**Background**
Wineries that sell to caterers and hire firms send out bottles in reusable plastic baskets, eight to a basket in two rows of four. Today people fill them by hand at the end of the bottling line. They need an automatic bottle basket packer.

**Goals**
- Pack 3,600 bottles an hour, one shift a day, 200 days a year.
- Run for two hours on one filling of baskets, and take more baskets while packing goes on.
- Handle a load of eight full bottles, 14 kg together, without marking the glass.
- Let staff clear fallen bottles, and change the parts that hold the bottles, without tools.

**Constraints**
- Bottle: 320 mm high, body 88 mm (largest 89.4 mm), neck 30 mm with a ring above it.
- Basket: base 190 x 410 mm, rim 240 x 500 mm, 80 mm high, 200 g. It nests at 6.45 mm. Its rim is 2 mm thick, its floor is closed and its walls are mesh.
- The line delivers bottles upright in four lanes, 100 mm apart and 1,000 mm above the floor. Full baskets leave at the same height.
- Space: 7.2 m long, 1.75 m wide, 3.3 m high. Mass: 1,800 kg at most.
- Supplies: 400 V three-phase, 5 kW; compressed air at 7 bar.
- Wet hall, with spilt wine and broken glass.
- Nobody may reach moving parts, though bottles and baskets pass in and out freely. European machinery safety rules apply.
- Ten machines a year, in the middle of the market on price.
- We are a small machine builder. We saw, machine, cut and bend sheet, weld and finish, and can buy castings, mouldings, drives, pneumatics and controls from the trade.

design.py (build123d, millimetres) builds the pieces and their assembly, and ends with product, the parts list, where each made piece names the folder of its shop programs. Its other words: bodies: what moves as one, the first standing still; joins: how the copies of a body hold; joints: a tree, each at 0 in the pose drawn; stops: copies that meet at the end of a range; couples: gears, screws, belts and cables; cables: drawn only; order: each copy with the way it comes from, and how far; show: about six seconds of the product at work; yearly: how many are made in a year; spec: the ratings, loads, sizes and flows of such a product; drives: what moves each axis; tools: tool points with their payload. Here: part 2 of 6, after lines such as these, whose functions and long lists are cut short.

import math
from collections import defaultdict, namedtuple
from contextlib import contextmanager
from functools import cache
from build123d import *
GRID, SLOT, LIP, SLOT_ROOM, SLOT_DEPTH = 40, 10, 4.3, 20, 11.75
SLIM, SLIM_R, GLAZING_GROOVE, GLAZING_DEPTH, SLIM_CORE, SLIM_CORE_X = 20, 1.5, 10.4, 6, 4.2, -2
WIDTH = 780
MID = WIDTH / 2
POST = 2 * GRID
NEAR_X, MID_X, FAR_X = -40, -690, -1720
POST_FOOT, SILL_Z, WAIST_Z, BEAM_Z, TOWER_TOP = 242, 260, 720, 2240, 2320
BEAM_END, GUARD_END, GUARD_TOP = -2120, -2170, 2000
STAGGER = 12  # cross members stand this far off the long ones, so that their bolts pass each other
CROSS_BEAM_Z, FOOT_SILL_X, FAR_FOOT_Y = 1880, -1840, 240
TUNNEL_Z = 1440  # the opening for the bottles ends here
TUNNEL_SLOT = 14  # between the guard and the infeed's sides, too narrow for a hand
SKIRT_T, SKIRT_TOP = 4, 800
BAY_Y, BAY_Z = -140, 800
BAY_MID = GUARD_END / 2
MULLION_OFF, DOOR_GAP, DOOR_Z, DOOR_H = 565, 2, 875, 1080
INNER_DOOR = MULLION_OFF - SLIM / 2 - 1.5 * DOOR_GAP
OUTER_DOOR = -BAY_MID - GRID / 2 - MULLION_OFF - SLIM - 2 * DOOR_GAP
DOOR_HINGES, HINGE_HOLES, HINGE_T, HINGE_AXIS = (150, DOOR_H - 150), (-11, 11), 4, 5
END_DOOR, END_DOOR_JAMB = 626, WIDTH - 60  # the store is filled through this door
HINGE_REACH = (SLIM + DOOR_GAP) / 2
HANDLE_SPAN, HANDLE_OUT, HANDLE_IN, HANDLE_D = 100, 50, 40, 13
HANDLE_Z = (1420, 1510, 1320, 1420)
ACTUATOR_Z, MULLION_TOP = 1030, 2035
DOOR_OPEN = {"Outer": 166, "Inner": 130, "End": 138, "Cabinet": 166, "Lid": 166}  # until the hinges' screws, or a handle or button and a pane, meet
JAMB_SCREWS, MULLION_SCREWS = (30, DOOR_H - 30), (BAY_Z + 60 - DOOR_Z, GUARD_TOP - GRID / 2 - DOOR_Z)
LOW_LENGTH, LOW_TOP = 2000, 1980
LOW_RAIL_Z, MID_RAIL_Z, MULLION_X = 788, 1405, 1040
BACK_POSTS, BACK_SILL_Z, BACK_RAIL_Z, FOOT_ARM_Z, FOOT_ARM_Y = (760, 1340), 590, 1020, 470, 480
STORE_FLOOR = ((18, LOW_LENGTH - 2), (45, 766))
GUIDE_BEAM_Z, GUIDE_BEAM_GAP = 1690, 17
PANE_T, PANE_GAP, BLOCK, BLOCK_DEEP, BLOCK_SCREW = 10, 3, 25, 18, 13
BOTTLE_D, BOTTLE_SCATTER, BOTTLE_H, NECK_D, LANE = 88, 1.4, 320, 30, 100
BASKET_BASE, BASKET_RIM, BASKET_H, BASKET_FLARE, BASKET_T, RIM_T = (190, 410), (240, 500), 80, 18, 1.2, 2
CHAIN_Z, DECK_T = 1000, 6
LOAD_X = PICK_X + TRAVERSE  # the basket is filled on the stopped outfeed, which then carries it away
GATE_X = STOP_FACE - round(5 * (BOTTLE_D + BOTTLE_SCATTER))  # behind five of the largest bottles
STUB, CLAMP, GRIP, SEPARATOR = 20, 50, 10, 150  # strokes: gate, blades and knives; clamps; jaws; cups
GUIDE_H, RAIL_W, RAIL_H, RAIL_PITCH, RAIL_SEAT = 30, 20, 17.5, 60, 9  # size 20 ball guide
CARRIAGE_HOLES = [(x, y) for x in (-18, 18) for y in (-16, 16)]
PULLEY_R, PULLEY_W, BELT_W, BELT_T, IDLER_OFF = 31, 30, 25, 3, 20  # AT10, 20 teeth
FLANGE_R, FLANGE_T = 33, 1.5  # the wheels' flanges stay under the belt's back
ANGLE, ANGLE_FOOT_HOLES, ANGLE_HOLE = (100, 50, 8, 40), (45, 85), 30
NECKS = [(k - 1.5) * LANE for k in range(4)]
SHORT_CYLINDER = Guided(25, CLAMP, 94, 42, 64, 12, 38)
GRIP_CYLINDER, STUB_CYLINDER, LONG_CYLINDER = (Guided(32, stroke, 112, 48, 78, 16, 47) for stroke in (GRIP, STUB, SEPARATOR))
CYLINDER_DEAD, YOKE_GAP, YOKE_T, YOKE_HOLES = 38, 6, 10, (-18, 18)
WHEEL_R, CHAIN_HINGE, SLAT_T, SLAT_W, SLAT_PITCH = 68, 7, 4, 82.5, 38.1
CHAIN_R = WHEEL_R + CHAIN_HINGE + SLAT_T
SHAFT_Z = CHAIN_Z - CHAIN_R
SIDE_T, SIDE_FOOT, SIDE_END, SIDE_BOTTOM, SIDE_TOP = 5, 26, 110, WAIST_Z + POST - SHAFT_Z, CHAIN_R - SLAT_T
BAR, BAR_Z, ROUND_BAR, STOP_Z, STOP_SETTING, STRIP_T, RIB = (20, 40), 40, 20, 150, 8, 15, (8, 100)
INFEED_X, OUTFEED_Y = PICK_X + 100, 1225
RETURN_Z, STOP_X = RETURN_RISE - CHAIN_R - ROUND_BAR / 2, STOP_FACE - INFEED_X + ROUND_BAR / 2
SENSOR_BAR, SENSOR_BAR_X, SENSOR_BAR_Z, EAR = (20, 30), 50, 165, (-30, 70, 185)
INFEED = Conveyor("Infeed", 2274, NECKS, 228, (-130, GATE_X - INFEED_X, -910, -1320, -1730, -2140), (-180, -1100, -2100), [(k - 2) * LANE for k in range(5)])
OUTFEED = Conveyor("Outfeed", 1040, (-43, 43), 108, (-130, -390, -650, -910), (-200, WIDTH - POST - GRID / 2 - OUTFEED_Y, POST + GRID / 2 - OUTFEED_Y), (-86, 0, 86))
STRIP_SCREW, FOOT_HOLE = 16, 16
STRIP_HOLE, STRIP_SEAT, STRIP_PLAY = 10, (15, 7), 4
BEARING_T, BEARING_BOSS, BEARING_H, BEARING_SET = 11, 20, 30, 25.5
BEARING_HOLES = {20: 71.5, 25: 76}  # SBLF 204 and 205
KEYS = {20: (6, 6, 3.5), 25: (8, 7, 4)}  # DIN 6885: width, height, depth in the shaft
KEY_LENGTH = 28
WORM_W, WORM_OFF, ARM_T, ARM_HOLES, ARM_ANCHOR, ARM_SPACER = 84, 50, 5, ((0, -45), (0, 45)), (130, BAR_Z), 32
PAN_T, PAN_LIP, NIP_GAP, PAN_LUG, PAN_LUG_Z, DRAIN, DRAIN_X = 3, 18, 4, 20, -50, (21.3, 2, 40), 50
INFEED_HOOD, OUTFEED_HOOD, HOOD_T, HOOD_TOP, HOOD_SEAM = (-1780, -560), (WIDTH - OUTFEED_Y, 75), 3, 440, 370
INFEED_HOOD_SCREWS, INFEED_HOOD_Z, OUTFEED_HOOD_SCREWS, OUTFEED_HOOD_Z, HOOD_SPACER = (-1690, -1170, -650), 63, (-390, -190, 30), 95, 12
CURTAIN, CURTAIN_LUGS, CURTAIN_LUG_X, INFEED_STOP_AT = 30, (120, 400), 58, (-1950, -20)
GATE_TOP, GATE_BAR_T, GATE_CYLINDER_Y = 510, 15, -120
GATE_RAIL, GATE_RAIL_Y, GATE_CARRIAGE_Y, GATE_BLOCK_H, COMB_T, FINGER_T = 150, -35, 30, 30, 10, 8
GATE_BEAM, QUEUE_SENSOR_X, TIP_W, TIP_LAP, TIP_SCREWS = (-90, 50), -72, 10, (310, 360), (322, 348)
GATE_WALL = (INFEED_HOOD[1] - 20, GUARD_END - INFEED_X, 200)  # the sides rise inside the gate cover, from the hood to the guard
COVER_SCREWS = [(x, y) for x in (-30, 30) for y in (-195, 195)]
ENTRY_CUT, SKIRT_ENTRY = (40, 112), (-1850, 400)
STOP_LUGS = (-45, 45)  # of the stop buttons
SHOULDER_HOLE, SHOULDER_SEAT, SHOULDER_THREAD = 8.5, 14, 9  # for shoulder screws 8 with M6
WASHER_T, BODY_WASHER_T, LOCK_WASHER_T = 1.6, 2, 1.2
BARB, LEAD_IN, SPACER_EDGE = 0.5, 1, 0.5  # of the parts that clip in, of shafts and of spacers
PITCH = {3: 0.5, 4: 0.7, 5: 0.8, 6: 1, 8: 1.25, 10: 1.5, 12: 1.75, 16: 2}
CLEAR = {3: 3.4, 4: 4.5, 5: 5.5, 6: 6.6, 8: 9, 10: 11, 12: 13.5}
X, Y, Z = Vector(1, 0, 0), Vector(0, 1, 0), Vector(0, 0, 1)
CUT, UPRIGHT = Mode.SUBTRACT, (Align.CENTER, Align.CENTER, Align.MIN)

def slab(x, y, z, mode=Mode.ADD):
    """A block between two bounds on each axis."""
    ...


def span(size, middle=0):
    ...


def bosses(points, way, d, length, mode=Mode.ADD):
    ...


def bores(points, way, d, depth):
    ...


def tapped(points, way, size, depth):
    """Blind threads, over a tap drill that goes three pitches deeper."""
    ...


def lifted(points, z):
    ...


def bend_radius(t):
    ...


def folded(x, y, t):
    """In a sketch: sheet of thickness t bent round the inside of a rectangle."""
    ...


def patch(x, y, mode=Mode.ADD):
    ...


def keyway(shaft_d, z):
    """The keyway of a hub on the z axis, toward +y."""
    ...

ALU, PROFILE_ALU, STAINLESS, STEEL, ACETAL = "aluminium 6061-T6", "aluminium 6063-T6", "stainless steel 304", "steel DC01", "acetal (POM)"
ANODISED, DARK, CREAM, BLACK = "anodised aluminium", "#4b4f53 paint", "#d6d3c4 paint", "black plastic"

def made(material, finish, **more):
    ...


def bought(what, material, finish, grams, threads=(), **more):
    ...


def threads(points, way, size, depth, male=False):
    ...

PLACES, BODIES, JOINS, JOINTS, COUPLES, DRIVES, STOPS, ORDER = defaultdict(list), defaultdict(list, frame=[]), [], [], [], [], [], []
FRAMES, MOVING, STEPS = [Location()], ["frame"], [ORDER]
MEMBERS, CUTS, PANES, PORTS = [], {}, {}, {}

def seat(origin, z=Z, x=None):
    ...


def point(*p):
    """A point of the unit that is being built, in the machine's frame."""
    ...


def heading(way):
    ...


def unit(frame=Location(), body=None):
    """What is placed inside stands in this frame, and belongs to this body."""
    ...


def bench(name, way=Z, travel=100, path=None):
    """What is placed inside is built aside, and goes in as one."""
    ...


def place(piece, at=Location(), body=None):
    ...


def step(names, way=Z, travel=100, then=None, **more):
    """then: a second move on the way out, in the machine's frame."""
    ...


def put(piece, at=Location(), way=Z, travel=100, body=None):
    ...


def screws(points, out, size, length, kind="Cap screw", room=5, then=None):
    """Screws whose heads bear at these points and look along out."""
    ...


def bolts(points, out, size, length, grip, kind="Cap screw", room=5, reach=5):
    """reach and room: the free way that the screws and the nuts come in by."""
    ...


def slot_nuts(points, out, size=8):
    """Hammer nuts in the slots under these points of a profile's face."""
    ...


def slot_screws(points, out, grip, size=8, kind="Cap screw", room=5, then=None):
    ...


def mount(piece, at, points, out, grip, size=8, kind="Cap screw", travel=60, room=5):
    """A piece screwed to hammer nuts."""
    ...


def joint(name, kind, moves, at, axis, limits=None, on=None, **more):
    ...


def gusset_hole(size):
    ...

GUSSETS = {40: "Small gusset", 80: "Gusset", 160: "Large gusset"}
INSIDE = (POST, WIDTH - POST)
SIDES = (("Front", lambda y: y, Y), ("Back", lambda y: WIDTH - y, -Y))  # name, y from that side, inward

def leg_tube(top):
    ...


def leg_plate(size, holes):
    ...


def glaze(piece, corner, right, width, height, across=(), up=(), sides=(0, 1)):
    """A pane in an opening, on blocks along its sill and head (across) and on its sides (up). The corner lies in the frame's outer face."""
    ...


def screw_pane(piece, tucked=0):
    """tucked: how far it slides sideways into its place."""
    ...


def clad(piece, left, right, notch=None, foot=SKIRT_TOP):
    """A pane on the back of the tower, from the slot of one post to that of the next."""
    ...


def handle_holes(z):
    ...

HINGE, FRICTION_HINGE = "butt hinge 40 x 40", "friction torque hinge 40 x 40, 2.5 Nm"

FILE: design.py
def hinge_leaf():
    """On the face y = 0, with its pin along z."""
    with BuildPart() as leaf:
        slab((-SLIM, -4.6), (-HINGE_T, 0), span(40))
        for z in (-20, 10):
            slab((-5, 0), (-HINGE_T, -1), (z, z + 10))
            bosses([(0, -HINGE_AXIS, z)], Z, 9, 10)
        bosses([(0, -HINGE_AXIS, -10)], Z, 4, 20)
        bores([(-HINGE_REACH, 0, z) for z in HINGE_HOLES], -Y, CLEAR[4], HINGE_T)
    return leaf.part


def hinge_wing():
    with BuildPart() as wing:
        slab((4.6, SLIM), (-HINGE_T, 0), span(40))
        slab((0, 5), (-HINGE_T, -1), span(19.9))
        bosses([(0, -HINGE_AXIS, -9.95)], Z, 9, 19.9)
        bores([(0, -HINGE_AXIS, -10)], Z, 4.1, 20)
        bores([(HINGE_REACH, 0, z) for z in HINGE_HOLES], -Y, CLEAR[4], HINGE_T)
    return wing.part


@bought(HINGE, "zinc", "aluminium", 20)
def make_hinge_leaf():
    return hinge_leaf()


@bought(HINGE, "zinc", "aluminium", 18)
def make_hinge_wing():
    return hinge_wing()


@bought(FRICTION_HINGE, STAINLESS, "stainless steel", 23)
def make_friction_leaf():
    return hinge_leaf()


@bought(FRICTION_HINGE, STAINLESS, "stainless steel", 21)
def make_friction_wing():
    return hinge_wing()


def hinge(at, body, length):
    with unit(at):
        step([place("Hinge leaf"), place("Hinge wing", body=body)], -Y, 30)
        for x, on in ((-HINGE_REACH, None), (HINGE_REACH, body)):
            with unit(body=on):
                screws([(x, -HINGE_T, z) for z in HINGE_HOLES], -Y, 4, length, "Button screw")


def loop_handle(out):
    """Half of a loop, on the face y = 0."""
    with BuildLine() as path:
        FilletPolyline((0, 0, -HANDLE_SPAN / 2), (0, -out, -HANDLE_SPAN / 2), (0, -out, HANDLE_SPAN / 2), (0, 0, HANDLE_SPAN / 2), radius=20)
    with BuildSketch(Plane((0, 0, -HANDLE_SPAN / 2), z_dir=-Y)) as section:
        Circle(HANDLE_D / 2)
    sweep(section.sketch, path.line)


HANDLE_FEET = [(0, 0, z) for z in span(HANDLE_SPAN)]


@bought("bow handle 100, tapped M5", "PA6-GF30", BLACK, 35, threads(HANDLE_FEET, -Y, 5, 14))
def make_door_handle():
    with BuildPart() as handle:
        loop_handle(HANDLE_OUT)
        bores(HANDLE_FEET, -Y, 5, 14)
    return handle.part


@bought("bow handle 100, counterbored for M5", "PA6-GF30", BLACK, 32)
def make_inner_handle():
    with BuildPart() as handle:
        loop_handle(HANDLE_IN)
        bores(HANDLE_FEET, -Y, CLEAR[5], 10)
        bores([(0, -10, z) for z in span(HANDLE_SPAN)], -Y, 9, HANDLE_OUT)
    return handle.part


@bought("coded guard-locking switch 24 V, two channels, spring to lock, 1000 N, with a magnetic latch and an escape release", "PBT-GF30", BLACK, 190)
def make_door_switch():
    """Hangs under a rail, and frees its door only when the axes stand still."""
    with BuildPart() as switch:
        slab(span(20), (-8, 20), (-100, 0))
        bores([(0, 0, 0)], -Z, CLEAR[5], 15)
        bores([(0, 0, -15)], -Z, 10, 85)
    return switch.part


@bought("coded actuator for the door switch", "PBT-GF30", BLACK, 15)
def make_switch_actuator():
    with BuildPart() as actuator:
        slab(span(18), (0, 12), span(30))
        bores([(0, 0, 0)], Y, CLEAR[4], 6)
        bores([(0, 6, 0)], Y, 8, 6)
    return actuator.part


def door(name, kind, width, stile, handle_z, hand, switch_z):
    """In the frame's face y = 0, from the middle of its jamb or mullion toward hand (1 or -1) along x."""
    start = SLIM / 2 + DOOR_GAP
    heel, toe, y = hand * (start + SLIM / 2), hand * (start + width - SLIM / 2), -SLIM / 2
    left = min(hand * start, hand * (start + width))
    upturned = Location() if hand > 0 else Pos(0, 0, DOOR_H) * Rot(0, 180, 0)
    PANES[f"{kind} door pane"] = (width - 2 * SLIM + 2 * GLAZING_DEPTH - 2, DOOR_H - 2 * SLIM + 2 * GLAZING_DEPTH - 1, [], None)
    mount("Door switch", Pos(toe, GRID / 2, switch_z - DOOR_Z), [(toe, GRID / 2, switch_z - DOOR_Z)], -Z, 15, 5, room=90)
    with unit(body=name), bench(name, -Y, 200):
        put(f"{kind} door rail", seat((left, y, SLIM / 2), X, Z))
        put("Hinge stile", Pos(heel, y, 0) * upturned)
        put(stile, Pos(toe, y, 0) * Rot(0, 0, 90 + 90 * hand))
        put(f"{kind} door pane", seat((left + SLIM - GLAZING_DEPTH + 1, y + PANE_T / 2, SLIM - GLAZING_DEPTH), -Y, X), Z, DOOR_H)
        put(f"{kind} door rail", seat((left, y, DOOR_H - SLIM / 2), X, -Z))
        for z, out in ((0, -Z), (DOOR_H, Z)):
            screws([(heel + hand * SLIM_CORE_X, y, z), (toe - hand * SLIM_CORE_X, y, z)], out, 5, 35, "Button screw")
        put("Door handle", (toe, -SLIM, handle_z - DOOR_Z), -Y)
        put("Inner handle", Pos(toe, 0, handle_z - DOOR_Z) * Rot(0, 0, 180), Y)
        screws([(toe, 10, z) for z in handle_holes(handle_z)], Y, 5, 40, room=HANDLE_OUT)
        put("Switch actuator", (toe, 0, ACTUATOR_Z), Y)
        screws([(toe, 6, ACTUATOR_Z)], Y, 4, 20, room=15)
    for z in DOOR_HINGES:
        hinge(Pos(hand * HINGE_REACH, -SLIM, z) * Rot(0, 90 - 90 * hand, 0), name, 20)
    joint(name, "hinge", name, (hand * HINGE_REACH, -SLIM - HINGE_AXIS, DOOR_HINGES[0]), Z * -hand, (0, DOOR_OPEN[kind]), holds_by="hand")  # latch and bolt lie inside its switch


def build_doors():
    ends = -BAY_MID - GRID / 2
    places = [(BAY_MID + x, hand) for x, hand in ((-ends, 1), (-MULLION_OFF, 1), (MULLION_OFF, -1), (ends, -1))]
    kinds = [("Outer", OUTER_DOOR, "Handle stile"), ("Inner", INNER_DOOR, "High handle stile"), ("Inner", INNER_DOOR, "Low handle stile"), ("Outer", OUTER_DOOR, "Handle stile")]
    doors = [(f"door {k + 1}", Pos(x, BAY_Y, DOOR_Z), hand, *kind, z, GUARD_TOP - GRID) for k, ((x, hand), kind, z) in enumerate(zip(places, kinds, HANDLE_Z))]
    doors.append(("store door", Pos(LOW_LENGTH + POST, END_DOOR_JAMB, DOOR_Z) * Rot(0, 0, 90), -1, "End", END_DOOR, "Handle stile", HANDLE_Z[0], LOW_TOP - GRID - STAGGER))
    for name, at, hand, kind, width, stile, handle_z, switch_z in doors:
        with unit(at):
            piece, holes = ("Door mullion", MULLION_SCREWS) if kind == "Inner" else ("Door jamb", JAMB_SCREWS)
            mount(piece, Pos(0, -SLIM / 2, 0), [(0, 0, z) for z in holes], -Y, SLIM, 6, "Button screw")
            door(name, kind, width, stile, handle_z, hand, switch_z)


SKIRT_Z = SILL_Z + POST
SKIRT_H = SKIRT_TOP - SKIRT_Z
SKIRT_ENTRY_Z = SKIRT_ENTRY[1] - SKIRT_Z - SKIRT_H / 2
SKIRT_HOLES = [(x, z) for x in (GUARD_END + 20, FAR_X - 20, MID_X - 20) for z in span(SKIRT_H - 120)]
NEAR_SKIRT_HOLES = [(y, z) for y in (MID - 160, MID + 240) for z in (SILL_Z + STAGGER + 60, WAIST_Z + 20)]
END_SKIRT_HOLES = [(y, z) for y in (20, WIDTH - 20) for z in (SKIRT_Z + 60, SKIRT_TOP - 60)]
AIR_UNITS, AIR_HOLES = ((135, 450), (205, 430)), (-55, 55)


@made(STEEL, DARK)
def make_side_skirt():
    with BuildPart() as skirt:
        with BuildSketch():
            folded((GUARD_END - 50, -POST), (-SKIRT_T, 100), SKIRT_T)
            patch((GUARD_END, 0), (-SKIRT_T, 36), Mode.INTERSECT)
        extrude(amount=SKIRT_H / 2, both=True)
        slab(span(ENTRY_CUT[1], SKIRT_ENTRY[0]), (-SKIRT_T, 0), span(ENTRY_CUT[0], SKIRT_ENTRY_Z), CUT)
        bores([(x, 0, z) for x, z in SKIRT_HOLES], -Y, CLEAR[6], SKIRT_T)
        bores([(-POST, GRID / 2, z) for z in span(SKIRT_H - 120)], -X, CLEAR[6], SKIRT_T)
    return skirt.part


@made(STEEL, DARK)
def make_near_skirt():
    with BuildPart() as skirt:
        with BuildSketch():
            patch((POST + 2, WIDTH - POST - 2), (SILL_Z + STAGGER + GRID, WAIST_Z - 2))
            patch((POST + GRID + 2, WIDTH - POST - GRID - 2), (WAIST_Z - 2, WAIST_Z + GRID))
        extrude(amount=SKIRT_T)
        bores(lifted(NEAR_SKIRT_HOLES, 0), Z, CLEAR[6], SKIRT_T)
        bores([(y, z + h, 0) for y, z in AIR_UNITS for h in AIR_HOLES], Z, CLEAR[5], SKIRT_T)
    return skirt.part


@made(STEEL, DARK)
def make_end_skirt():
    with BuildPart() as skirt:
        slab((0, WIDTH), (SKIRT_Z, SKIRT_TOP - 10), (0, SKIRT_T))
        bores(lifted(END_SKIRT_HOLES, 0), Z, CLEAR[6], SKIRT_T)
    return skirt.part


BAY_FLOOR, BAY_ENTRY = ((GUARD_END + GRID, -GRID - 2), (BAY_Y + 8, -8)), (-110, -69)
BAY_FLOOR_HOLES = [(x + 20, -25) for x in (MID_X, FAR_X)] + [(BAY_MID + x, BAY_Y + GRID / 2) for x in (-990, -330, 330, 990)]


@made(STAINLESS, "stainless steel")
def make_bay_floor():
    """Under the bay's arms, from its bottom rail to the skirt: it keeps an arm out from below. The supplies pass through an entry frame."""
    with BuildPart() as floor:
        slab(*BAY_FLOOR, (0, SKIRT_T))
        slab(span(ENTRY_CUT[1], BAY_ENTRY[0]), span(ENTRY_CUT[0], BAY_ENTRY[1]), (0, SKIRT_T), CUT)
        bores(lifted(BAY_FLOOR_HOLES, 0), Z, CLEAR[6], SKIRT_T)
    return floor.part


TRAY_X, TRAY_FLOOR = (FOOT_SILL_X + GRID + 2, -POST - 20), SILL_Z + 4
TANK, TANK_AT, TANK_Z, TANK_FEET = (290, 660), (-620, 480), 165, [(x, y) for x in (-200, 200) for y in (-115, 115)]
TRAY_SCREWS = [(TRAY_X[0] + 160 + k * (TRAY_X[1] - TRAY_X[0] - 320) / 2, SILL_Z + 1.5 * GRID) for k in range(3)]


@made(STEEL, DARK)
def make_tower_floor():
    """Closes the tower from below, and carries the cables and the receiver; the conveyors' pans keep it dry."""
    with BuildPart() as floor:
        with BuildSketch(Plane.YZ.offset(TRAY_X[0])):
            folded(INSIDE, (TRAY_FLOOR, WAIST_Z), SKIRT_T)
            patch(INSIDE, (TRAY_FLOOR, SKIRT_Z - 4), Mode.INTERSECT)
        extrude(amount=TRAY_X[1] - TRAY_X[0])
        bores([(x, POST, z) for x, z in TRAY_SCREWS], Y, CLEAR[8], WIDTH - 2 * POST)
        bores([(*TANK_AT, TRAY_FLOOR)], Z, 50, SKIRT_T)  # under the receiver's drain
        bores([(TANK_AT[0] + x, TANK_AT[1] + y, TRAY_FLOOR) for x, y in TANK_FEET], Z, CLEAR[8], SKIRT_T)
    return floor.part


@bought("air receiver 40 l, 11 bar, with safety valve and automatic drain", "mild steel S235", "#1d5fb0 paint", 19000)
def make_air_receiver():
    """Evens out the cylinders' demand."""
    d, length = TANK
    with BuildPart() as tank:
        bosses([(-length / 2, 0, TANK_Z)], X, d, length)
        fillet(tank.edges().filter_by(GeomType.CIRCLE), 70)
        for x in sorted({x for x, _ in TANK_FEET}):
            slab(span(40, x), span(260), (0, 5))
            slab(span(5, x), span(170), (0, TANK_Z))
        bosses([(length / 2 - 5, y, TANK_Z) for y in (-30, 30)], X, 26, 20)
        with BuildPart(mode=CUT) as room:
            bosses([(3 - length / 2, 0, TANK_Z)], X, d - 6, length - 6)
            fillet(room.edges().filter_by(GeomType.CIRCLE), 67)
        bores([(length / 2 - 10, y, TANK_Z) for y in (-30, 30)], X, 6, 25)
        bores(lifted(TANK_FEET, 0), Z, CLEAR[8], 5)
    return tank.part


def build_tower_floor():
    mount("Near skirt", seat((-GRID - SKIRT_T, 0, 0), X, Y), [(-GRID, y, z) for y, z in NEAR_SKIRT_HOLES], -X, SKIRT_T, 6, "Button screw", 20)
    feet = [([(x, y(POST), z) for x, z in TRAY_SCREWS], inward) for _, y, inward in SIDES]
    for points, inward in feet:
        slot_nuts(points, inward)
    with bench("tower floor"):
        put("Tower floor")
        with unit(Pos(*TANK_AT, TRAY_FLOOR + SKIRT_T)):
            put("Air receiver")
            bolts(lifted(TANK_FEET, 5), Z, 8, 20, 5 + SKIRT_T)
    for points, inward in feet:
        slot_screws(points, inward, SKIRT_T)


@bought("cover strip for a 10 mm slot", "PP", BLACK, 50)
def make_slot_cover():
    with BuildPart() as strip:
        with BuildSketch(Plane.XY.offset(POST_FOOT)):
            flank = [(SLOT / 2, 0), (SLOT / 2, LIP), (SLOT / 2 + BARB, LIP), (SLOT / 2 - 0.5, LIP + 2.5), (SLOT / 2 - 1, LIP + 2.5), (SLOT / 2 - 1, 1)]
            Polygon(*flank, *((-x, y) for x, y in flank[::-1]), align=None)
        extrude(amount=LOW_TOP - POST_FOOT)
        slab(span(2 * SLOT), (1, SLOT), (LOW_TOP - GRID - STAGGER, LOW_TOP), CUT)  # clears a bolt's head
    return strip.part


def build_skirts():
    mount("End skirt", seat((GUARD_END - SKIRT_T, 0, 0), X, Y), [(GUARD_END, y, z) for y, z in END_SKIRT_HOLES], -X, SKIRT_T, 6, "Button screw")
    for y, turn in ((0, 0), (WIDTH, 180)):
        with unit(Pos(0, y, SKIRT_Z + SKIRT_H / 2) * Rot(turn, 0, 0)):
            flange = [(-POST, GRID / 2, z) for z in span(SKIRT_H - 120)]
            slot_nuts(flange, -X, 6)
            skirt = mount("Side skirt", Location(), [(x, 0, z) for x, z in SKIRT_HOLES], -Y, SKIRT_T, 6, "Button screw", 200)
            slot_screws(flange, -X, SKIRT_T, 6, "Button screw", 100, Z * 600)
            JOINS.append([put("Skirt entry", seat((SKIRT_ENTRY[0], -SKIRT_T, SKIRT_ENTRY_Z), -Y, Z), -Y, 30), skirt, "snap"])
    feet = lifted(BAY_FLOOR_HOLES, BAY_Z)
    slot_nuts(feet, -Z, 6)
    with bench("bay floor", -Z, 60):
        floor = put("Bay floor", (0, 0, BAY_Z - SKIRT_T))
        JOINS.append([put("Skirt entry", seat((*BAY_ENTRY, BAY_Z), Z, Y), Z, 30), floor, "snap"])
    slot_screws(feet, -Z, SKIRT_T, 6, "Button screw")


FLOOR_Z = LOW_RAIL_Z - PANE_T
FLOOR_SCREWS = [(x, 1.5 * GRID) for x in (130, 680, 1230, 1780)]
FLOOR_GUSSETS = [(Vector(0, WIDTH - 1.5 * GRID), X, 80), (Vector(LOW_LENGTH, WIDTH - 1.5 * GRID), -X, 80), *((Vector(x - 20, WIDTH - GRID), -Y, 40) for x in BACK_POSTS)]
FLOOR_BOLTS = [corner + way * gusset_hole(size) for corner, way, size in FLOOR_GUSSETS]


@made("PC", "clear")
def make_store_floor():
    """Keeps hands from the shuttle's rods and the store's belts from below."""
    with BuildPart() as floor:
        with BuildSketch(Plane.XY.offset(FLOOR_Z)):
            patch(*STORE_FLOOR)
            with Locations(*((x, WIDTH) for x in BACK_POSTS)):
                RectangleRounded(POST + 2 * PANE_GAP, POST + 2 * PANE_GAP, 6, mode=CUT)
        extrude(amount=PANE_T)
        bores(lifted(FLOOR_SCREWS + [(p.X, p.Y) for p in FLOOR_BOLTS], FLOOR_Z), Z, CLEAR[8], PANE_T)
    return floor.part


def build_store_floor():
    slot_nuts(lifted(FLOOR_SCREWS, LOW_RAIL_Z), -Z)
    put("Store floor", way=-Z, travel=40)
    step([place("Body washer", seat(p, -Z)) for p in lifted(FLOOR_SCREWS, FLOOR_Z)], -Z, 10)
    slot_screws(lifted(FLOOR_SCREWS, LOW_RAIL_Z), -Z, PANE_T + BODY_WASHER_T, kind="Button screw")
    for corner, way, size in FLOOR_GUSSETS:
        mount(GUSSETS[size], seat(corner + Z * FLOOR_Z, -Z, way), [corner + Z * (FLOOR_Z - gusset_hole(size))], way, 6, travel=30, room=0.7 * size)
    step([place("Body washer", p + Z * LOW_RAIL_Z) for p in FLOOR_BOLTS], Z, 60)
    bolts([p + Z * (LOW_RAIL_Z + BODY_WASHER_T) for p in FLOOR_BOLTS], Z, 8, 30, BODY_WASHER_T + PANE_T + 6, "Button screw", 80, 60)


def build_windows():
    upper, lower = MID_RAIL_Z + POST, LOW_RAIL_Z + GRID
    half, right = LOW_LENGTH / 2 - GUIDE_BEAM_GAP, (LOW_LENGTH - MULLION_X - GRID / 2) / 2
    for x in (GUIDE_BEAM_GAP, LOW_LENGTH / 2):
        glaze("Upper window", (x, 0, upper), X, half, LOW_TOP - GRID - upper, across=[18 + k * (half - 36) / 3 for k in range(4)])
    glaze("Wide lower window", (0, 0, lower), X, MULLION_X - GRID / 2, MID_RAIL_Z - lower, across=(330, 690), up=(290,))
    for k, name in enumerate(("Middle lower window", "End lower window")):
        glaze(name, (MULLION_X + GRID / 2 + k * right, 0, lower), X, right, MID_RAIL_Z - lower, across=(22, right - 22), up=(290,), sides=(k,))
    bay = (GUARD_TOP - GRID - BAY_Z - POST, (), (60, 380, 700, 1020))
    glaze("Far bay window", (GUARD_END, -6, BAY_Z + POST), -Y, -BAY_Y - GRID - 6, *bay, sides=(1,))
    glaze("Bay window", (0, BAY_Y + GRID, BAY_Z + POST), Y, -BAY_Y - GRID - 6, *bay, sides=(0,))
    glaze("Tunnel window", (GUARD_END, WIDTH - GRID, TUNNEL_Z + GRID), -Y, WIDTH - POST, GUARD_TOP - 3 * GRID - STAGGER - TUNNEL_Z, across=(100, 600))
    first, second = BACK_POSTS
    top, sill = LOW_TOP - POST, BACK_SILL_Z + POST
    glaze("First back window", (first - GRID, WIDTH, BACK_RAIL_Z + GRID), -X, first - GRID, top - BACK_RAIL_Z - GRID, across=(120, 600))
    glaze("Lower back window", (first - GRID, WIDTH, sill), -X, first - GRID, BACK_RAIL_Z - sill, up=(150, 300))
    glaze("Second back window", (second - GRID, WIDTH, sill), -X, second - first - POST, top - sill, up=(150, 1000))
    glaze("Third back window", (LOW_LENGTH, WIDTH, sill), -X, LOW_LENGTH - second - GRID, top - sill, up=(150, 1000))
    # Beside the infeed, over its feet and behind the gate cover's end
    foot = SKIRT_TOP + SIDE_T + PANE_GAP
    height = TUNNEL_Z - foot
    PANES["Tunnel side pane"] = (MID - outside(INFEED) - TUNNEL_SLOT, height, [(GRID / 2, v) for v in span(height - 120, height / 2)], None)
    for at in (seat((GUARD_END, 0, TUNNEL_Z), -X, Y), seat((GUARD_END, WIDTH, foot), -X, -Y)):
        with unit(at):
            screw_pane("Tunnel side pane", tucked=15)
    clad("Near tower pane", NEAR_X - 20, MID_X + 20)
    # The outfeed's hood fills its notch to a gap of 3; the pane stands over the conveyor's feet
    left = MID_X - 20
    notch = span(2 * (outside(OUTFEED) + HOOD_SPACER + HOOD_T + PANE_GAP), left + 15 - LOAD_X), SHAFT_Z + HOOD_TOP + PANE_GAP - foot
    clad("Outfeed tower pane", left, FAR_X + 20, notch, foot)
    clad("Far tower pane", FAR_X - 20, GUARD_END + 20)


# ---------------------------------------------------------------- shafts, bearings and belts
def keyed_shaft(d, start, end, keys):
    with BuildPart() as shaft:
        bosses([(0, 0, start)], Z, d, end - start)
        chamfer(shaft.edges().filter_by(GeomType.CIRCLE), LEAD_IN)
        width, _, depth = KEYS[d]
        with BuildSketch(Plane((0, d / 2, 0), x_dir=Z, z_dir=Y)):
            with Locations(*((z, 0) for z in keys)):
                SlotOverall(KEY_LENGTH, width)
        extrude(amount=-depth, mode=CUT)
    return shaft.part


def parallel_key(d):
    width, height, depth = KEYS[d]
    with BuildPart() as key:
        with BuildSketch(Plane((0, d / 2 - depth, 0), x_dir=Z, z_dir=Y)):
            SlotOverall(KEY_LENGTH, width)
        extrude(amount=height)
    return key.part


@bought("parallel key DIN 6885 A 6 x 6 x 28", "steel C45", "steel", 8)
def make_key_20():
    return parallel_key(20)


@bought("parallel key DIN 6885 A 8 x 7 x 28", "steel C45", "steel", 12)
def make_key_25():
    return parallel_key(25)


def bearing_housing(d):
    with BuildPart() as housing:
        with BuildSketch():
            with Locations(*((x, 0) for x in span(BEARING_HOLES[d]))):
                Circle(9.5)
            Circle(d + 8)
            make_hull()
        extrude(amount=BEARING_T)
        bosses([(0, 0, 0)], Z, 2 * d + 10, BEARING_BOSS)
        bores([(0, 0, 0)], Z, d + 13.1, BEARING_BOSS)
        bores([(0, 0, 4.95)], Z, d + 22.1, 12.1)
        bores(bearing_feet(d), Z, 10, BEARING_T)
    return housing.part


def bearing_ring(d):
    with BuildPart() as ring:
        bosses([(0, 0, 2)], Z, d + 13, BEARING_H - 2)
        bosses([(0, 0, 5)], Z, d + 22, 12)
        bores([(0, 0, 0)], Z, d, BEARING_H)
        bores([(0, 0, BEARING_SET)], -Y, 5, d)
    return ring.part


def flange_bearing(d, grams, **more):
    return bought(f"sealed flange ball bearing SBLF 20{d // 5}, bore {d}", "cast iron", "#2f3a38 paint", grams, **more)


@flange_bearing(20, 180)
def make_bearing_housing_20():
    return bearing_housing(20)


@flange_bearing(20, 130, threads=threads([(0, -16.5, BEARING_SET)], Y, 5, 6.5))
def make_bearing_ring_20():
    return bearing_ring(20)


@flange_bearing(25, 220)
def make_bearing_housing_25():
    return bearing_housing(25)


@flange_bearing(25, 180, threads=threads([(0, -19, BEARING_SET)], Y, 5, 6.5))
def make_bearing_ring_25():
    return bearing_ring(25)


def bearing(d, at, body, way=Z, travel=60, housing="frame"):
    with unit(at):
        step([place(f"Bearing housing {d}", body=housing), place(f"Bearing ring {d}", body=body)], way, travel)


def lock_bearing(d, at, body):
    with unit(at, body):
        screws([(0, -d / 2 - 6, BEARING_SET)], -Y, 5, 6, "Set screw", 40)


def bearing_feet(d, z=0):
    return [(x, 0, z) for x in span(BEARING_HOLES[d])]


def toothed_rim(r, width, teeth, gap, flanged):
    """About z."""
    with BuildSketch() as teeth_section:
        Circle(r)
        with PolarLocations(r, teeth):
            Circle(gap / 2, mode=CUT)
    extrude(teeth_section.sketch, amount=width / 2, both=True)
    if flanged:
        bosses([(0, 0, width / 2), (0, 0, -width / 2 - FLANGE_T)], Z, 2 * FLANGE_R, FLANGE_T)


def toothed_wheel(r, width, teeth, gap, hub, d, flanged=False):
    """With its hub toward +z."""
    with BuildPart() as wheel:
        toothed_rim(r, width, teeth, gap, flanged)
        bosses([(0, 0, width / 2)], Z, hub, 12)
        bores([(0, 0, -width)], Z, d, 2 * width)
        keyway(d, span(2 * width))
        bores([(0, 0, width / 2 + 6)], -Y, 6, hub / 2)
    return wheel.part


@bought("timing pulley AT10, 20 teeth, two flanges, bore 20 with keyway", ALU, "aluminium", 240, threads([(0, -22, PULLEY_W / 2 + 6)], Y, 6, 12))
def make_pulley():
    return toothed_wheel(PULLEY_R, PULLEY_W, 20, 5, 44, 20, flanged=True)


@bought("sprocket for 820 slat chain, 23 teeth, bore 25 with keyway", "PA6-GF30", BLACK, 480, threads([(0, -25, 20)], Y, 6, 12.5))
def make_sprocket():
    return toothed_wheel(WHEEL_R, 28, 23, 10, 50, 25)


def keyed(piece, d, z, way, travel, flip=False):
    """A key, a wheel slid over it, and the hub's set screw."""
    with unit(Pos(0, 0, z) * Rot(0, 180 * flip, 0)):
        put(f"Key {d}", way=Y, travel=30)
        wheel = put(piece, way=way, travel=travel)
        screws([(0, -d / 2 - 12, (PULLEY_W if d == 20 else 28) / 2 + 6)], -Y, 6, 12, "Set screw", 70)
    return wheel


IDLER = "toothed idler AT10, 20 teeth, two flanges, on two sealed ball bearings, axle tapped M8 at both ends"
IDLER_COLLAR = IDLER_OFF - PULLEY_W / 2 - FLANGE_T - 0.05


@bought(IDLER, "steel C45", "steel", 90, threads([(0, 0, 0)], Z, 8, 2 * IDLER_OFF))
def make_idler_axle():
    with BuildPart() as axle:
        bosses([(0, 0, 0)], Z, 17, 2 * IDLER_OFF)
        bosses([(0, 0, 0), (0, 0, 2 * IDLER_OFF - IDLER_COLLAR)], Z, 24, IDLER_COLLAR)
        bores([(0, 0, 0)], Z, 8, 2 * IDLER_OFF)
    return axle.part


@bought(IDLER, ALU, "aluminium", 280)
def make_idler_wheel():
    with BuildPart() as wheel:
        toothed_rim(PULLEY_R, PULLEY_W, 20, 5, flanged=True)
        bores([(0, 0, -PULLEY_W)], Z, 17.1, 2 * PULLEY_W)
    return wheel.part


def belt(length):
    """From a wheel about the y axis to one at -length along x; its back alone, without the teeth."""
    with BuildPart() as loop:
        with BuildSketch(Plane.XZ):
            with Locations((-length / 2, 0)):
                SlotCenterToCenter(length, 2 * (PULLEY_R + BELT_T))
                SlotCenterToCenter(length, 2 * PULLEY_R, mode=CUT)
        extrude(amount=BELT_W / 2, both=True)
    return loop.part


def wrap(piece, at):
    STEPS[-1].append({"put": [copy := place(piece, at)], "in_place": "wound"})
    return copy


def idler(name, at, inward):
    """Its axle's end lies at this point; gives its wheel."""
    with unit(seat(at, inward)):
        _, wheel = step([place("Idler axle"), place("Idler wheel", (0, 0, IDLER_OFF), name)], Z, 30)
    joint(name, "hinge", name, at, Y)
    return wheel


@made(PROFILE_ALU, "aluminium")
def make_angle_bracket():
    foot, upright, t, width = ANGLE
    with BuildPart() as angle:
        slab((0, foot), span(width), (0, t))
        slab((0, t), span(width), (0, upright))
        bores([(x, 0, 0) for x in ANGLE_FOOT_HOLES], Z, CLEAR[8], t)
        bores([(0, 0, ANGLE_HOLE)], X, CLEAR[8], t)
    return angle.part


def angle_bracket(at):
    with unit(at):
        mount("Angle bracket", Location(), [(x, 0, 0) for x in ANGLE_FOOT_HOLES], Z, ANGLE[2], travel=10)


def spacer(length, bore=CLEAR[8]):
    with BuildPart() as sleeve:
        Cylinder(12.5, length, align=UPRIGHT)
        chamfer(sleeve.edges().filter_by(GeomType.CIRCLE), SPACER_EDGE)
        bores([(0, 0, 0)], Z, bore, length)
    return sleeve.part


@made(STAINLESS, "stainless steel")
def make_short_spacer():
    return spacer(ARM_SPACER)


# ---------------------------------------------------------------- worm gearmotors, output along z and motor along y
WORM_AXIS = (WORM_OFF, 0, WORM_W / 2)
CONVEYOR_MOTOR = "three-phase motor 400 V 0.37 kW 1400 rpm with worm gearbox 40:1, hollow shaft 25"
STORE_MOTOR = "three-phase motor 400 V 0.18 kW 1400 rpm with worm gearbox 100:1, hollow shaft 20"


def on_worm(y):
    return [Vector(WORM_AXIS) + Y * y]


def worm_housing():
    with BuildPart() as housing:
        with BuildSketch():
            with Locations((12, 0)):
                RectangleRounded(144, 120, 14)
        extrude(amount=WORM_W)
        bosses(on_worm(60), Y, 60, 12)
        bosses(on_worm(72), Y, 120, 8)
        bores([(0, 0, 0)], Z, 40.1, WORM_W)
        bores([(0, 0, WORM_W / 2 - 12.05)], Z, 84, 24.1)
        bores(on_worm(-45.05), Y, 19.1, 130)
        bores(lifted(ARM_HOLES, 0), Z, 8, 18)
    return housing.part


def worm_wheel(d):
    with BuildPart() as wheel:
        bosses([(0, 0, 0)], Z, 40, WORM_W)
        bosses([(0, 0, WORM_W / 2 - 12)], Z, 80, 24)
        bores([(0, 0, 0)], Z, d, WORM_W)
        keyway(d, (0, WORM_W))
    return wheel.part


def motor_stator(length):
    with BuildPart() as stator:
        with BuildSketch(Plane(on_worm(80)[0], z_dir=Y)):
            Circle(55)
            with PolarLocations(57, 16):
                Rectangle(10, 4)
        extrude(amount=length)
        bosses(on_worm(80 + length), Y, 124, 50)  # fan cowl
        slab((WORM_OFF + 50, WORM_OFF + 92), (95, 165), span(70, WORM_W / 2))  # terminal box
        bores(on_worm(80), Y, 19.1, length + 10)
        bores(on_worm(99.95), Y, 61, length - 39.9)
        bores(on_worm(85 + length), Y, 112, 35)
    return stator.part


def motor_rotor(length):
    with BuildPart() as rotor:
        bosses(on_worm(-45), Y, 19, length + 155)  # the worm is cut on its end
        bosses(on_worm(100), Y, 60, length - 40)
        bosses(on_worm(95 + length), Y, 100, 15)  # fan
    return rotor.part


@bought(CONVEYOR_MOTOR, "aluminium A380", "#3c4a5a paint", 2400, threads(lifted(ARM_HOLES, 0), Z, 8, 18))
def make_conveyor_gearbox():
    return worm_housing()


@bought(CONVEYOR_MOTOR, "phosphor bronze", "bronze", 1100)
def make_conveyor_worm_wheel():
    return worm_wheel(25)


@bought(CONVEYOR_MOTOR, "aluminium A380", "#3c4a5a paint", 4600)
def make_conveyor_stator():
    return motor_stator(150)


@bought(CONVEYOR_MOTOR, "steel C45", "steel", 2200)
def make_conveyor_rotor():
    return motor_rotor(150)


@bought(STORE_MOTOR, "aluminium A380", "#2b2d30 paint", 2400, threads(lifted(ARM_HOLES, 0), Z, 8, 18))
def make_store_gearbox():
    return worm_housing()


@bought(STORE_MOTOR, "phosphor bronze", "bronze", 1200)
def make_store_worm_wheel():
    return worm_wheel(20)


@bought(STORE_MOTOR, "aluminium A380", "#2b2d30 paint", 3200)
def make_store_stator():
    return motor_stator(120)

@bought(STORE_MOTOR, "steel C45", "steel", 1600)
def make_store_rotor():
    return motor_rotor(120)


@made(STAINLESS, "stainless steel")
def make_torque_arm():
    with BuildPart() as arm:
        with BuildSketch():
            Polygon((-30, -58), (30, -58), (ARM_ANCHOR[0] + 15, ARM_ANCHOR[1] - 15), (ARM_ANCHOR[0] + 15, 58), (-30, 58), (-45, 30), (-45, -30), align=None)
            Circle(25, mode=CUT)
        extrude(amount=-ARM_T)
        bores(lifted((*ARM_HOLES, ARM_ANCHOR), 0), -Z, CLEAR[8], ARM_T)
    return arm.part


def gearmotor(kind, name, ratio, rated, travel):
    """Slides on to the keyed shaft of the joint of that name."""
    rotor_body = name + " rotor"
    with bench(name + " gearmotor", Z, travel):
        _, wheel, stator, rotor = step([place(f"{kind} gearbox", body="frame"), place(f"{kind} worm wheel", body=name), place(f"{kind} stator", body="frame"), place(f"{kind} rotor", body=rotor_body)])
        with unit(body="frame"):
            put("Torque arm", way=-Z)
            screws(lifted(ARM_HOLES, -ARM_T), -Z, 8, 20)
    joint(rotor_body, "hinge", rotor_body, WORM_AXIS, Y, on="frame")
    COUPLES.append({"follows": rotor_body, "drive": name, "ratio": ratio, "between": [rotor, wheel], "unit": True})
    DRIVES.append({"joint": name, "by": [stator, rotor], "rated": rated, "peak": 2 * rated, "speed": round(1400 * 6 / ratio)})
    PORTS[name] = [(point(WORM_OFF + 72, 130, WORM_W / 2 - 35), heading(-Z)) if kind == "Store" else (point(WORM_OFF + 92, 130, WORM_W / 2), heading(X))]


# ---------------------------------------------------------------- guided air cylinders: stroke along x, standing on z = 0
def cylinder_length(c):
    return CYLINDER_DEAD + c.stroke


def cylinder_holes(c, z=0):
    return [(x, y, z) for x in (-9, 9 - cylinder_length(c)) for y in span(c.holes)]


def cylinder_ports(c):
    return [(x, c.width / 2 + 12, c.thick / 2) for x in (-10, 10 - cylinder_length(c))]


def yoke_holes(c, t=0):
    return [(YOKE_GAP + YOKE_T + t, y, c.thick / 2) for y in YOKE_HOLES]


def cylinder_body(c):
    length, z = cylinder_length(c), c.thick / 2
    with BuildPart() as body:
        slab((-length, 0), span(c.width), (0, c.thick))
        bosses(cylinder_ports(c), -Y, 11, 12)  # push-in fittings with throttles
        slab((-length + 6, -6), span(5), (c.thick, c.thick + 3))  # reed switches
        bores([(-14, 0, z)], -X, c.bore, c.stroke + 16)
        bores([(0, 0, z)], -X, 12.1, 14)
        bores([(0, y, z) for y in span(c.rods)], -X, c.rod_d + 0.1, length)
        bores(cylinder_holes(c), Z, CLEAR[6], c.thick)
    return body.part


def cylinder_yoke(c):
    z = c.thick / 2
    with BuildPart() as yoke:
        slab((YOKE_GAP, YOKE_GAP + YOKE_T), span(c.width - 4), (2, c.thick - 2))
        bosses([(YOKE_GAP, y, z) for y in span(c.rods)], -X, c.rod_d, cylinder_length(c) + 4)
        bosses([(YOKE_GAP, 0, z)], -X, 12, YOKE_GAP + 14 + c.stroke)
        bosses([(-14 - c.stroke, 0, z)], -X, c.bore - 0.1, 16)
        bores(yoke_holes(c), -X, 6, YOKE_T)
    return yoke.part


def guided(c, grams, moving=False):
    return bought(f"guided air cylinder, bore {c.bore}, stroke {c.stroke}, with two reed switches", "steel C45" if moving else PROFILE_ALU, "steel" if moving else "aluminium", grams, threads(yoke_holes(c), -X, 6, YOKE_T) if moving else ())


@guided(GRIP_CYLINDER, 750)
def make_grip_cylinder():
    return cylinder_body(GRIP_CYLINDER)


@guided(GRIP_CYLINDER, 600, True)
def make_grip_yoke():
    return cylinder_yoke(GRIP_CYLINDER)


@guided(STUB_CYLINDER, 900)
def make_stub_cylinder():
    return cylinder_body(STUB_CYLINDER)


@guided(STUB_CYLINDER, 650, True)
def make_stub_yoke():
    return cylinder_yoke(STUB_CYLINDER)


@guided(SHORT_CYLINDER, 850)
def make_short_cylinder():
    return cylinder_body(SHORT_CYLINDER)


@guided(SHORT_CYLINDER, 500, True)
def make_short_yoke():
    return cylinder_yoke(SHORT_CYLINDER)


@guided(LONG_CYLINDER, 2300)
def make_long_cylinder():
    return cylinder_body(LONG_CYLINDER)


@guided(LONG_CYLINDER, 1200, True)
def make_long_yoke():
    return cylinder_yoke(LONG_CYLINDER)


def air_drive(name, barrel, piston, bore, stroke, speed, rod=0):
    """Rated at 6 bar, peak at 7, on the working stroke; rod: its diameter, where that stroke draws in."""
    area = math.pi * (bore ** 2 - rod ** 2) / 4
    DRIVES.append({"joint": name, "by": [barrel, piston], "rated": round(0.6 * area), "peak": round(0.7 * area), "speed": speed})
    STOPS.extend({"joint": name, "at": at, "between": [piston, barrel]} for at in (0, stroke))


def cylinder(kind, c, name, length, speed, draws=False):
    """length: of its screws, or None where two cylinders share their bolts."""
    barrel, yoke = step([place(f"{kind} cylinder"), place(f"{kind} yoke", body=name)], Z, 60)
    if length:
        screws(cylinder_holes(c, c.thick), Z, 6, length)
    joint(name, "slide", name, (0, 0, c.thick / 2), X, (0, c.stroke))
    air_drive(name, barrel, yoke, c.bore, c.stroke, speed, 12 * draws)
    PORTS[name] = [(point(p), heading(Y)) for p in cylinder_ports(c)]


def seen_from(at, points):
    return [(at * Pos(Vector(p))).position for p in points]


SENSOR_EYE, LONG_EYE, SENSOR_HALF = 21, 41, 11  # from the bracket's screw; the body's half length
BAND_Z = CHAIN_Z + BASKET_H - 8  # between the mesh and the rim, a basket's wall is solid


def sensor_body(nose, eye=SENSOR_EYE):
    """A negative nose looks through the bracket."""
    with BuildPart() as sensor:
        slab((-8, eye + SENSOR_HALF), span(16), (0, 3))
        slab(span(2 * SENSOR_HALF, eye), span(12), (3, 22))
        bosses([(eye, 0, 22 if nose > 0 else nose)], Z, 9, abs(nose))
        bores([(0, 0, 0)], Z, CLEAR[5], 3)
    return sensor.part


@bought("photocell for glass and plastics 24 V PNP, with background suppression, range to 400 mm, on its bracket", "PBT-GF30", BLACK, 35)
def make_photocell():
    return sensor_body(2)


@bought("photocell 24 V PNP, with background suppression, range to 100 mm, on a long bracket", "PBT-GF30", BLACK, 40)
def make_basket_photocell():
    return sensor_body(2, LONG_EYE)


@bought("photocell 24 V PNP, with background suppression, range 4 to 100 mm, on a bracket to look through a wall", "PBT-GF30", BLACK, 35)
def make_muting_photocell():
    return sensor_body(-HOOD_T)


@bought("inductive travel switch 24 V PNP, range 8 mm, on its bracket", "PBT-GF30", BLACK, 35)
def make_travel_switch():
    return sensor_body(5)


def sensor(name, at, piece="Photocell", slotted=True, eye=SENSOR_EYE):
    with unit(at):
        if slotted:
            mount(piece, Location(), [(0, 0, 0)], Z, 3, 5, travel=30)
        else:
            put(piece, travel=30)
            screws([(0, 0, 3)], Z, 5, 12)
        PORTS[name] = [(point(eye + SENSOR_HALF, 0, 12), heading(X))]


# ---------------------------------------------------------------- slat conveyors: flow along x, drive shaft along y
ALONG_Y = seat((0, 0, 0), Y, -X)  # a shaft's z along y, its key upward


def outside(c):
    return c.half + SIDE_T


def pan_end(c):
    """Where the conveyor's end outside the guard lies, and the way from there along it."""
    return (-c.length - SIDE_END, 1) if c is INFEED else (SIDE_END, -1)


def pan_screw(c):
    end, way = pan_end(c)
    return end + way * (PAN_T + PAN_LUG / 2), PAN_LUG_Z


def hood_screws(c):
    return [(x, INFEED_HOOD_Z) for x in INFEED_HOOD_SCREWS] if c is INFEED else [(x, OUTFEED_HOOD_Z) for x in OUTFEED_HOOD_SCREWS]


def conveyor_side(c, side, *raised):
    """An angle with its foot outward; raised: from, to and height of each part that stands above the chain."""
    on_side = lambda points: [(x, side * c.half, z) for x, z in points]
    with BuildPart() as plate:
        with BuildSketch(Plane.YZ.offset(-c.length - SIDE_END)):
            folded((side * c.half, side * (c.half + 100)), (SIDE_BOTTOM, 400), SIDE_T)
            patch((side * c.half, side * (outside(c) + SIDE_FOOT)), (SIDE_BOTTOM, SIDE_TOP), Mode.INTERSECT)
        extrude(amount=c.length + 2 * SIDE_END)
        for start, end, top in raised:
            slab((start, end), (side * c.half, side * outside(c)), (SIDE_TOP, top))
        holes = [(x, z) for x in c.stations for z in (BAR_Z, RETURN_Z)] + [(x + u, 0) for x in (0, -c.length) for u in span(BEARING_HOLES[25])]
        bores(on_side(holes + [(SENSOR_BAR_X, SENSOR_BAR_Z)] * (c is INFEED)), Y * side, CLEAR[8], SIDE_T)
        bores(on_side([(0, 0), (-c.length, 0)]), Y * side, 30, SIDE_T)
        bores(on_side(hood_screws(c)), Y * side, 6, SIDE_T)
        bores(on_side([pan_screw(c)]), Y * side, CLEAR[6], SIDE_T)
        bores([(x, side * (outside(c) + FOOT_HOLE), SIDE_BOTTOM) for x in c.feet], Z, CLEAR[8], SIDE_T)
        if c is INFEED:
            # The stop bar is set in this slot, so that the row of five ends at the gate
            with BuildSketch(Plane.XZ):
                with Locations((STOP_X, STOP_Z)):
                    SlotCenterToCenter(2 * STOP_SETTING, CLEAR[8])
            extrude(amount=outside(c), dir=Y * side, mode=CUT)
            if side < 0:
                bores(on_side((INFEED_STOP_AT[0] + x, INFEED_STOP_AT[1]) for x in STOP_LUGS), -Y, 5, SIDE_T)
    return plate.part


@made(STAINLESS, "stainless steel")
def make_infeed_right_side():
    return conveyor_side(INFEED, -1, GATE_WALL, EAR)


@made(STAINLESS, "stainless steel")
def make_infeed_left_side():
    return conveyor_side(INFEED, 1, GATE_WALL, EAR)


@made(STAINLESS, "stainless steel")
def make_outfeed_right_side():
    return conveyor_side(OUTFEED, -1, (WIDTH - POST + 10 - OUTFEED_Y, SIDE_END, SIDE_TOP + 45))


@made(STAINLESS, "stainless steel")
def make_outfeed_left_side():
    return conveyor_side(OUTFEED, 1, (-OUTFEED.length - SIDE_END, SIDE_END, SIDE_TOP + 45))


def strip_screws(c):
    return [y + STRIP_SCREW * (c is INFEED) for y in c.strips]


def cross_bar(c):
    with BuildPart() as bar:
        slab(span(BAR[0]), span(2 * c.half), span(BAR[1]))
        for side in (-1, 1):
            tapped([(0, side * c.half, 0)], Y * -side, 8, 20)
        tapped([(0, y, BAR[1] / 2) for y in strip_screws(c)], -Z, 6, SHOULDER_THREAD + 1.5 * PITCH[6])
    return bar.part


def tapped_rod(d, length, ends=(0, 1), lead_in=0):
    with BuildPart() as rod:
        Cylinder(d / 2, length, align=UPRIGHT)
        if lead_in:
            chamfer(rod.edges().filter_by(GeomType.CIRCLE), lead_in)
        for end in ends:
            tapped([(0, 0, end * length)], (Z, -Z)[end], 8, 22)
    return rod.part


@made(STAINLESS, "stainless steel")
def make_infeed_cross_bar():
    return cross_bar(INFEED)


@made(STAINLESS, "stainless steel")
def make_outfeed_cross_bar():
    return cross_bar(OUTFEED)


@made(STAINLESS, "stainless steel")
def make_infeed_round_bar():
    return tapped_rod(ROUND_BAR, 2 * INFEED.half)


@made(STAINLESS, "stainless steel")
def make_outfeed_round_bar():
    return tapped_rod(ROUND_BAR, 2 * OUTFEED.half)


@made(ALU, ANODISED)
def make_sensor_bar():
    with BuildPart() as bar:
        slab(span(SENSOR_BAR[0]), span(2 * INFEED.half), span(SENSOR_BAR[1]))
        for side in (-1, 1):
            tapped([(0, side * INFEED.half, 0)], Y * -side, 8, 20)
        tapped([(-SENSOR_BAR[0] / 2, y, 0) for y in NECKS], X, 5, 12)
    return bar.part


def drip_pan(c):
    """From x = 0, under the whole conveyor: it catches wine and glass, shuts in the return strands, and covers the sprockets at the open end.
    It draws out by that end. Its corners are drawn open, and are sealed by welds."""
    length, half, relief, top = c.length + 2 * SIDE_END, c.half - 1, bend_radius(PAN_T) + PAN_T + 1, SIDE_TOP + PAN_T
    plate = SIDE_END - math.floor(math.sqrt((CHAIN_R + NIP_GAP) ** 2 - SIDE_TOP ** 2))
    with BuildPart() as pan:
        with BuildSketch(Plane.YZ.offset(relief)):
            folded(span(2 * half), (SIDE_BOTTOM, top), PAN_T)
            patch(span(2 * half), (SIDE_BOTTOM, SIDE_BOTTOM + PAN_LIP), Mode.INTERSECT)
        extrude(amount=length - 2 * relief)
        with BuildSketch(Plane.XZ):
            folded((0, length), (SIDE_BOTTOM, top), PAN_T)
            patch((plate, length), (SIDE_BOTTOM + PAN_LIP, top), CUT)
        extrude(amount=half - relief, both=True)
        bores([(DRAIN_X, 0, SIDE_BOTTOM)], Z, 17, PAN_T)
    return pan.part


@made(STAINLESS, "stainless steel")
def make_drip_pan():
    return drip_pan(INFEED)


@made(STAINLESS, "stainless steel")
def make_outfeed_drip_pan():
    return drip_pan(OUTFEED)


@made(STAINLESS, "stainless steel")
def make_pan_lug():
    with BuildPart() as lug:
        slab(span(PAN_LUG), (0, PAN_LUG + 5), span(PAN_LUG))
        bores([(0, 0, 0)], Y, 6, PAN_LUG + 5)
    return lug.part


@made(STAINLESS, "stainless steel")
def make_drain_spigot():
    """For a hose of 20 to the floor drain."""
    d, wall, length = DRAIN
    with BuildPart() as spigot:
        with BuildSketch():
            Circle(d / 2)
            Circle(d / 2 - wall, mode=CUT)
        extrude(amount=length)
    return spigot.part


def slide_pan(piece, c):
    end, way = pan_end(c)
    with unit(Pos(end, 0, 0) * Rot(0, 0, 90 - 90 * way)), bench(piece.lower(), -X, c.length + 2 * SIDE_END):
        pan = put(piece)
        lugs = step([place("Pan lug", Pos(PAN_T + PAN_LUG / 2, side * c.half, PAN_LUG_Z) * Rot(0, 0, 90 + 90 * side)) for side in (-1, 1)], X, 100)
        JOINS.extend([part, pan, "weld"] for part in (*lugs, put("Drain spigot", seat((DRAIN_X, 0, SIDE_BOTTOM), -Z), -Z)))
    x, z = pan_screw(c)
    for side in (-1, 1):
        screws([(x, side * outside(c), z)], Y * side, 6, 20, "Button screw")


def wear_strip(c, width, rib, short, slotted=()):
    """Carries the slats' wings, and ends short of the drive shaft; the infeed's has a rib that parts the lanes. Its holes and slots leave it room to grow."""
    y = STRIP_SCREW * bool(rib)
    with BuildPart() as strip:
        with BuildSketch(Plane.YZ.offset(-c.length)):
            patch(span(width), (-STRIP_T, 0))
            if rib:
                patch(span(rib[0]), (0, rib[1]))
        extrude(amount=c.length - short)
        for d, depth in ((STRIP_HOLE, STRIP_T), STRIP_SEAT):
            bores([(x, y, 0) for x in c.stations if x not in slotted], -Z, d, depth)
            if slotted:
                with BuildSketch():
                    with Locations(*((x, y) for x in slotted)):
                        SlotCenterToCenter(2 * STRIP_PLAY, d)
                extrude(amount=-depth, mode=CUT)
    return strip.part


STRIP_SLOTS = INFEED.stations[:2] + INFEED.stations[3:]


@made("HDPE", "#e8e6dc plastic")
def make_infeed_strip():
    """One round hole holds it lengthwise; its rib ends before the stop bar's whole setting."""
    return wear_strip(INFEED, 55, RIB, 25, STRIP_SLOTS)


@made("HDPE", "#e8e6dc plastic")
def make_outfeed_strip():
    """Three of them guide the chains' hinges with 1 of play."""
    return wear_strip(OUTFEED, 43, None, 15)


def chain_loop(c, r):
    """The chain's way at the radius r round its sprockets, from which the return rises to the round bars."""
    over = CHAIN_R + ROUND_BAR / 2 - r
    with BuildSketch() as loop:
        with BuildLine():
            Line((0, r), (-c.length, r))
            Line((c.stations[0], RETURN_Z + over), (c.stations[-1], RETURN_Z + over))
            for x, station, inward in ((0, c.stations[0], -1), (-c.length, c.stations[-1], 1)):
                shaft, bar = Vector(x, 0), Vector(station, RETURN_Z)
                slope = math.asin((r + over) / (bar - shaft).length) + math.atan(RETURN_Z / abs(station - x))
                down = Vector(inward * math.sin(slope), -math.cos(slope))
                ThreePointArc(shaft + Y * r, shaft - X * inward * r, shaft + down * r)
                Line(shaft + down * r, bar - down * over)
                RadiusArc(bar - down * over, bar + Y * over, inward * over)
        make_face()
    return loop.sketch


def slat_chain(c):
    """Laid in open and closed with a hinge pin; one smooth loop, without hinges and sag."""
    slats, wings, knuckles, hinges = (chain_loop(c, r) for r in (CHAIN_R, SIDE_TOP, SIDE_TOP + 0.5, WHEEL_R))
    with BuildPart() as chain:
        with BuildSketch(Plane.XZ):
            add(slats)
            add(wings, mode=CUT)
            with Locations((-c.length / 2, 0)):
                with GridLocations(SLAT_PITCH, 0, int(c.length / SLAT_PITCH) + 1, 1):
                    Rectangle(1.6, 2 * CHAIN_R + 2, mode=CUT)
        extrude(amount=SLAT_W / 2, both=True)
        with BuildSketch(Plane.XZ):
            add(knuckles)
            add(hinges, mode=CUT)
        extrude(amount=21, both=True)
    return chain.part


@bought("slat chain 820 K325, 82.5 wide, 132 links", ACETAL, "#6b5d4a plastic", 4300)
def make_infeed_chain():
    return slat_chain(INFEED)


@bought("slat chain 820 K325, 82.5 wide, 67 links", ACETAL, "#6b5d4a plastic", 2150)
def make_outfeed_chain():
    return slat_chain(OUTFEED)


def gearbox_face(c):
    return outside(c) + ARM_SPACER + ARM_T


def drive_shaft(c):
    return keyed_shaft(25, -outside(c) - BEARING_H - 2, gearbox_face(c) + WORM_W - 12, (*c.lanes, gearbox_face(c) + WORM_W / 2))


def tail_shaft(c):
    return keyed_shaft(25, -outside(c) - BEARING_H - 2, outside(c) + BEARING_H + 2, c.lanes)


@made(STAINLESS, "stainless steel")
def make_infeed_drive_shaft():
    return drive_shaft(INFEED)


@made(STAINLESS, "stainless steel")
def make_infeed_tail_shaft():
    return tail_shaft(INFEED)


@made(STAINLESS, "stainless steel")
def make_outfeed_drive_shaft():
    return drive_shaft(OUTFEED)


@made(STAINLESS, "stainless steel")
def make_outfeed_tail_shaft():
    return tail_shaft(OUTFEED)


def conveyor_leg_plate(c):
    return leg_plate((100, 2 * (outside(c) + SIDE_FOOT)), [(0, y) for y in span(2 * (outside(c) + FOOT_HOLE))])


@made(STAINLESS, "stainless steel")
def make_infeed_leg_plate():
    return conveyor_leg_plate(INFEED)


@made(STAINLESS, "stainless steel")
def make_outfeed_leg_plate():
    return conveyor_leg_plate(OUTFEED)


@made(STAINLESS, "stainless steel")
def make_conveyor_leg():
    return leg_tube(WAIST_Z + POST)


GATE_AT = GATE_X - INFEED_X
GATE_POST_T, GATE_POST_W, GATE_POST_HOLES = 10, 60, (-18, 18)
QUEUE_SENSORS = [(QUEUE_SENSOR_X, y - SENSOR_EYE, GATE_TOP) for y in NECKS]
GATE_CYLINDER = seat((0, GATE_CYLINDER_Y, GATE_TOP), -Z, Y)
GATE_GUIDE = seat((0, GATE_RAIL_Y, GATE_TOP), -Z, Y)
LINK_Y, LINK_T, LINK_Z = GATE_CYLINDER_Y + YOKE_GAP + YOKE_T, 20, GATE_TOP - GUIDE_H - GATE_BLOCK_H


@made(STAINLESS, "stainless steel")
def make_gate_post():
    with BuildPart() as post:
        slab(span(GATE_POST_W), span(GATE_POST_T), (RETURN_Z - 16, GATE_TOP))
        bores([(0, -GATE_POST_T / 2, z) for z in (RETURN_Z, BAR_Z)], Y, CLEAR[8], GATE_POST_T)
        tapped([(x, 0, GATE_TOP) for x in GATE_POST_HOLES], -Z, 5, 12)
    return post.part


def gate_beam_holes(z):
    return [(x, y, z) for x in GATE_POST_HOLES for y in span(2 * outside(INFEED) + GATE_POST_T)]


@made(STAINLESS, "stainless steel")
def make_gate_beam():
    with BuildPart() as beam:
        with BuildSketch(Plane.XY.offset(GATE_TOP)):
            patch(GATE_BEAM, span(2 * outside(INFEED) + 30))
            fillet(vertices(), 6)
        extrude(amount=GATE_BAR_T)
        bores(gate_beam_holes(GATE_TOP), Z, CLEAR[5], GATE_BAR_T)
        bores(seen_from(GATE_CYLINDER, cylinder_holes(STUB_CYLINDER)), Z, 6, GATE_BAR_T)
        bores(seen_from(GATE_GUIDE, rail_holes(GATE_RAIL)) + QUEUE_SENSORS, Z, 5, GATE_BAR_T)
        bores(lifted(COVER_SCREWS, GATE_TOP), Z, 8, GATE_BAR_T)
    return beam.part


LINK_SCREWS = [(x, LINK_Y + LINK_T / 2) for x in (-12, 12)]


@made(ALU, "aluminium")
def make_gate_link():
    with BuildPart() as link:
        slab(span(60), (LINK_Y, LINK_Y + LINK_T), (LINK_Z, GATE_TOP - 2))
        bores(seen_from(GATE_CYLINDER, yoke_holes(STUB_CYLINDER)), Y, CLEAR[6], LINK_T)
        tapped(lifted(LINK_SCREWS, LINK_Z), Z, 6, 14)
    return link.part


COMB_Z = LINK_Z - COMB_T
FINGERS = [y + LANE / 2 - STUB for y in NECKS]
COMB_SCREWS = [(x, GATE_CARRIAGE_Y + y) for y, x in CARRIAGE_HOLES]


@made(ALU, "aluminium")
def make_gate_block():
    with BuildPart() as block:
        slab(span(50), span(52, GATE_CARRIAGE_Y), (LINK_Z, LINK_Z + GATE_BLOCK_H))
        bores(lifted(COMB_SCREWS, LINK_Z), Z, CLEAR[5], GATE_BLOCK_H)
    return block.part
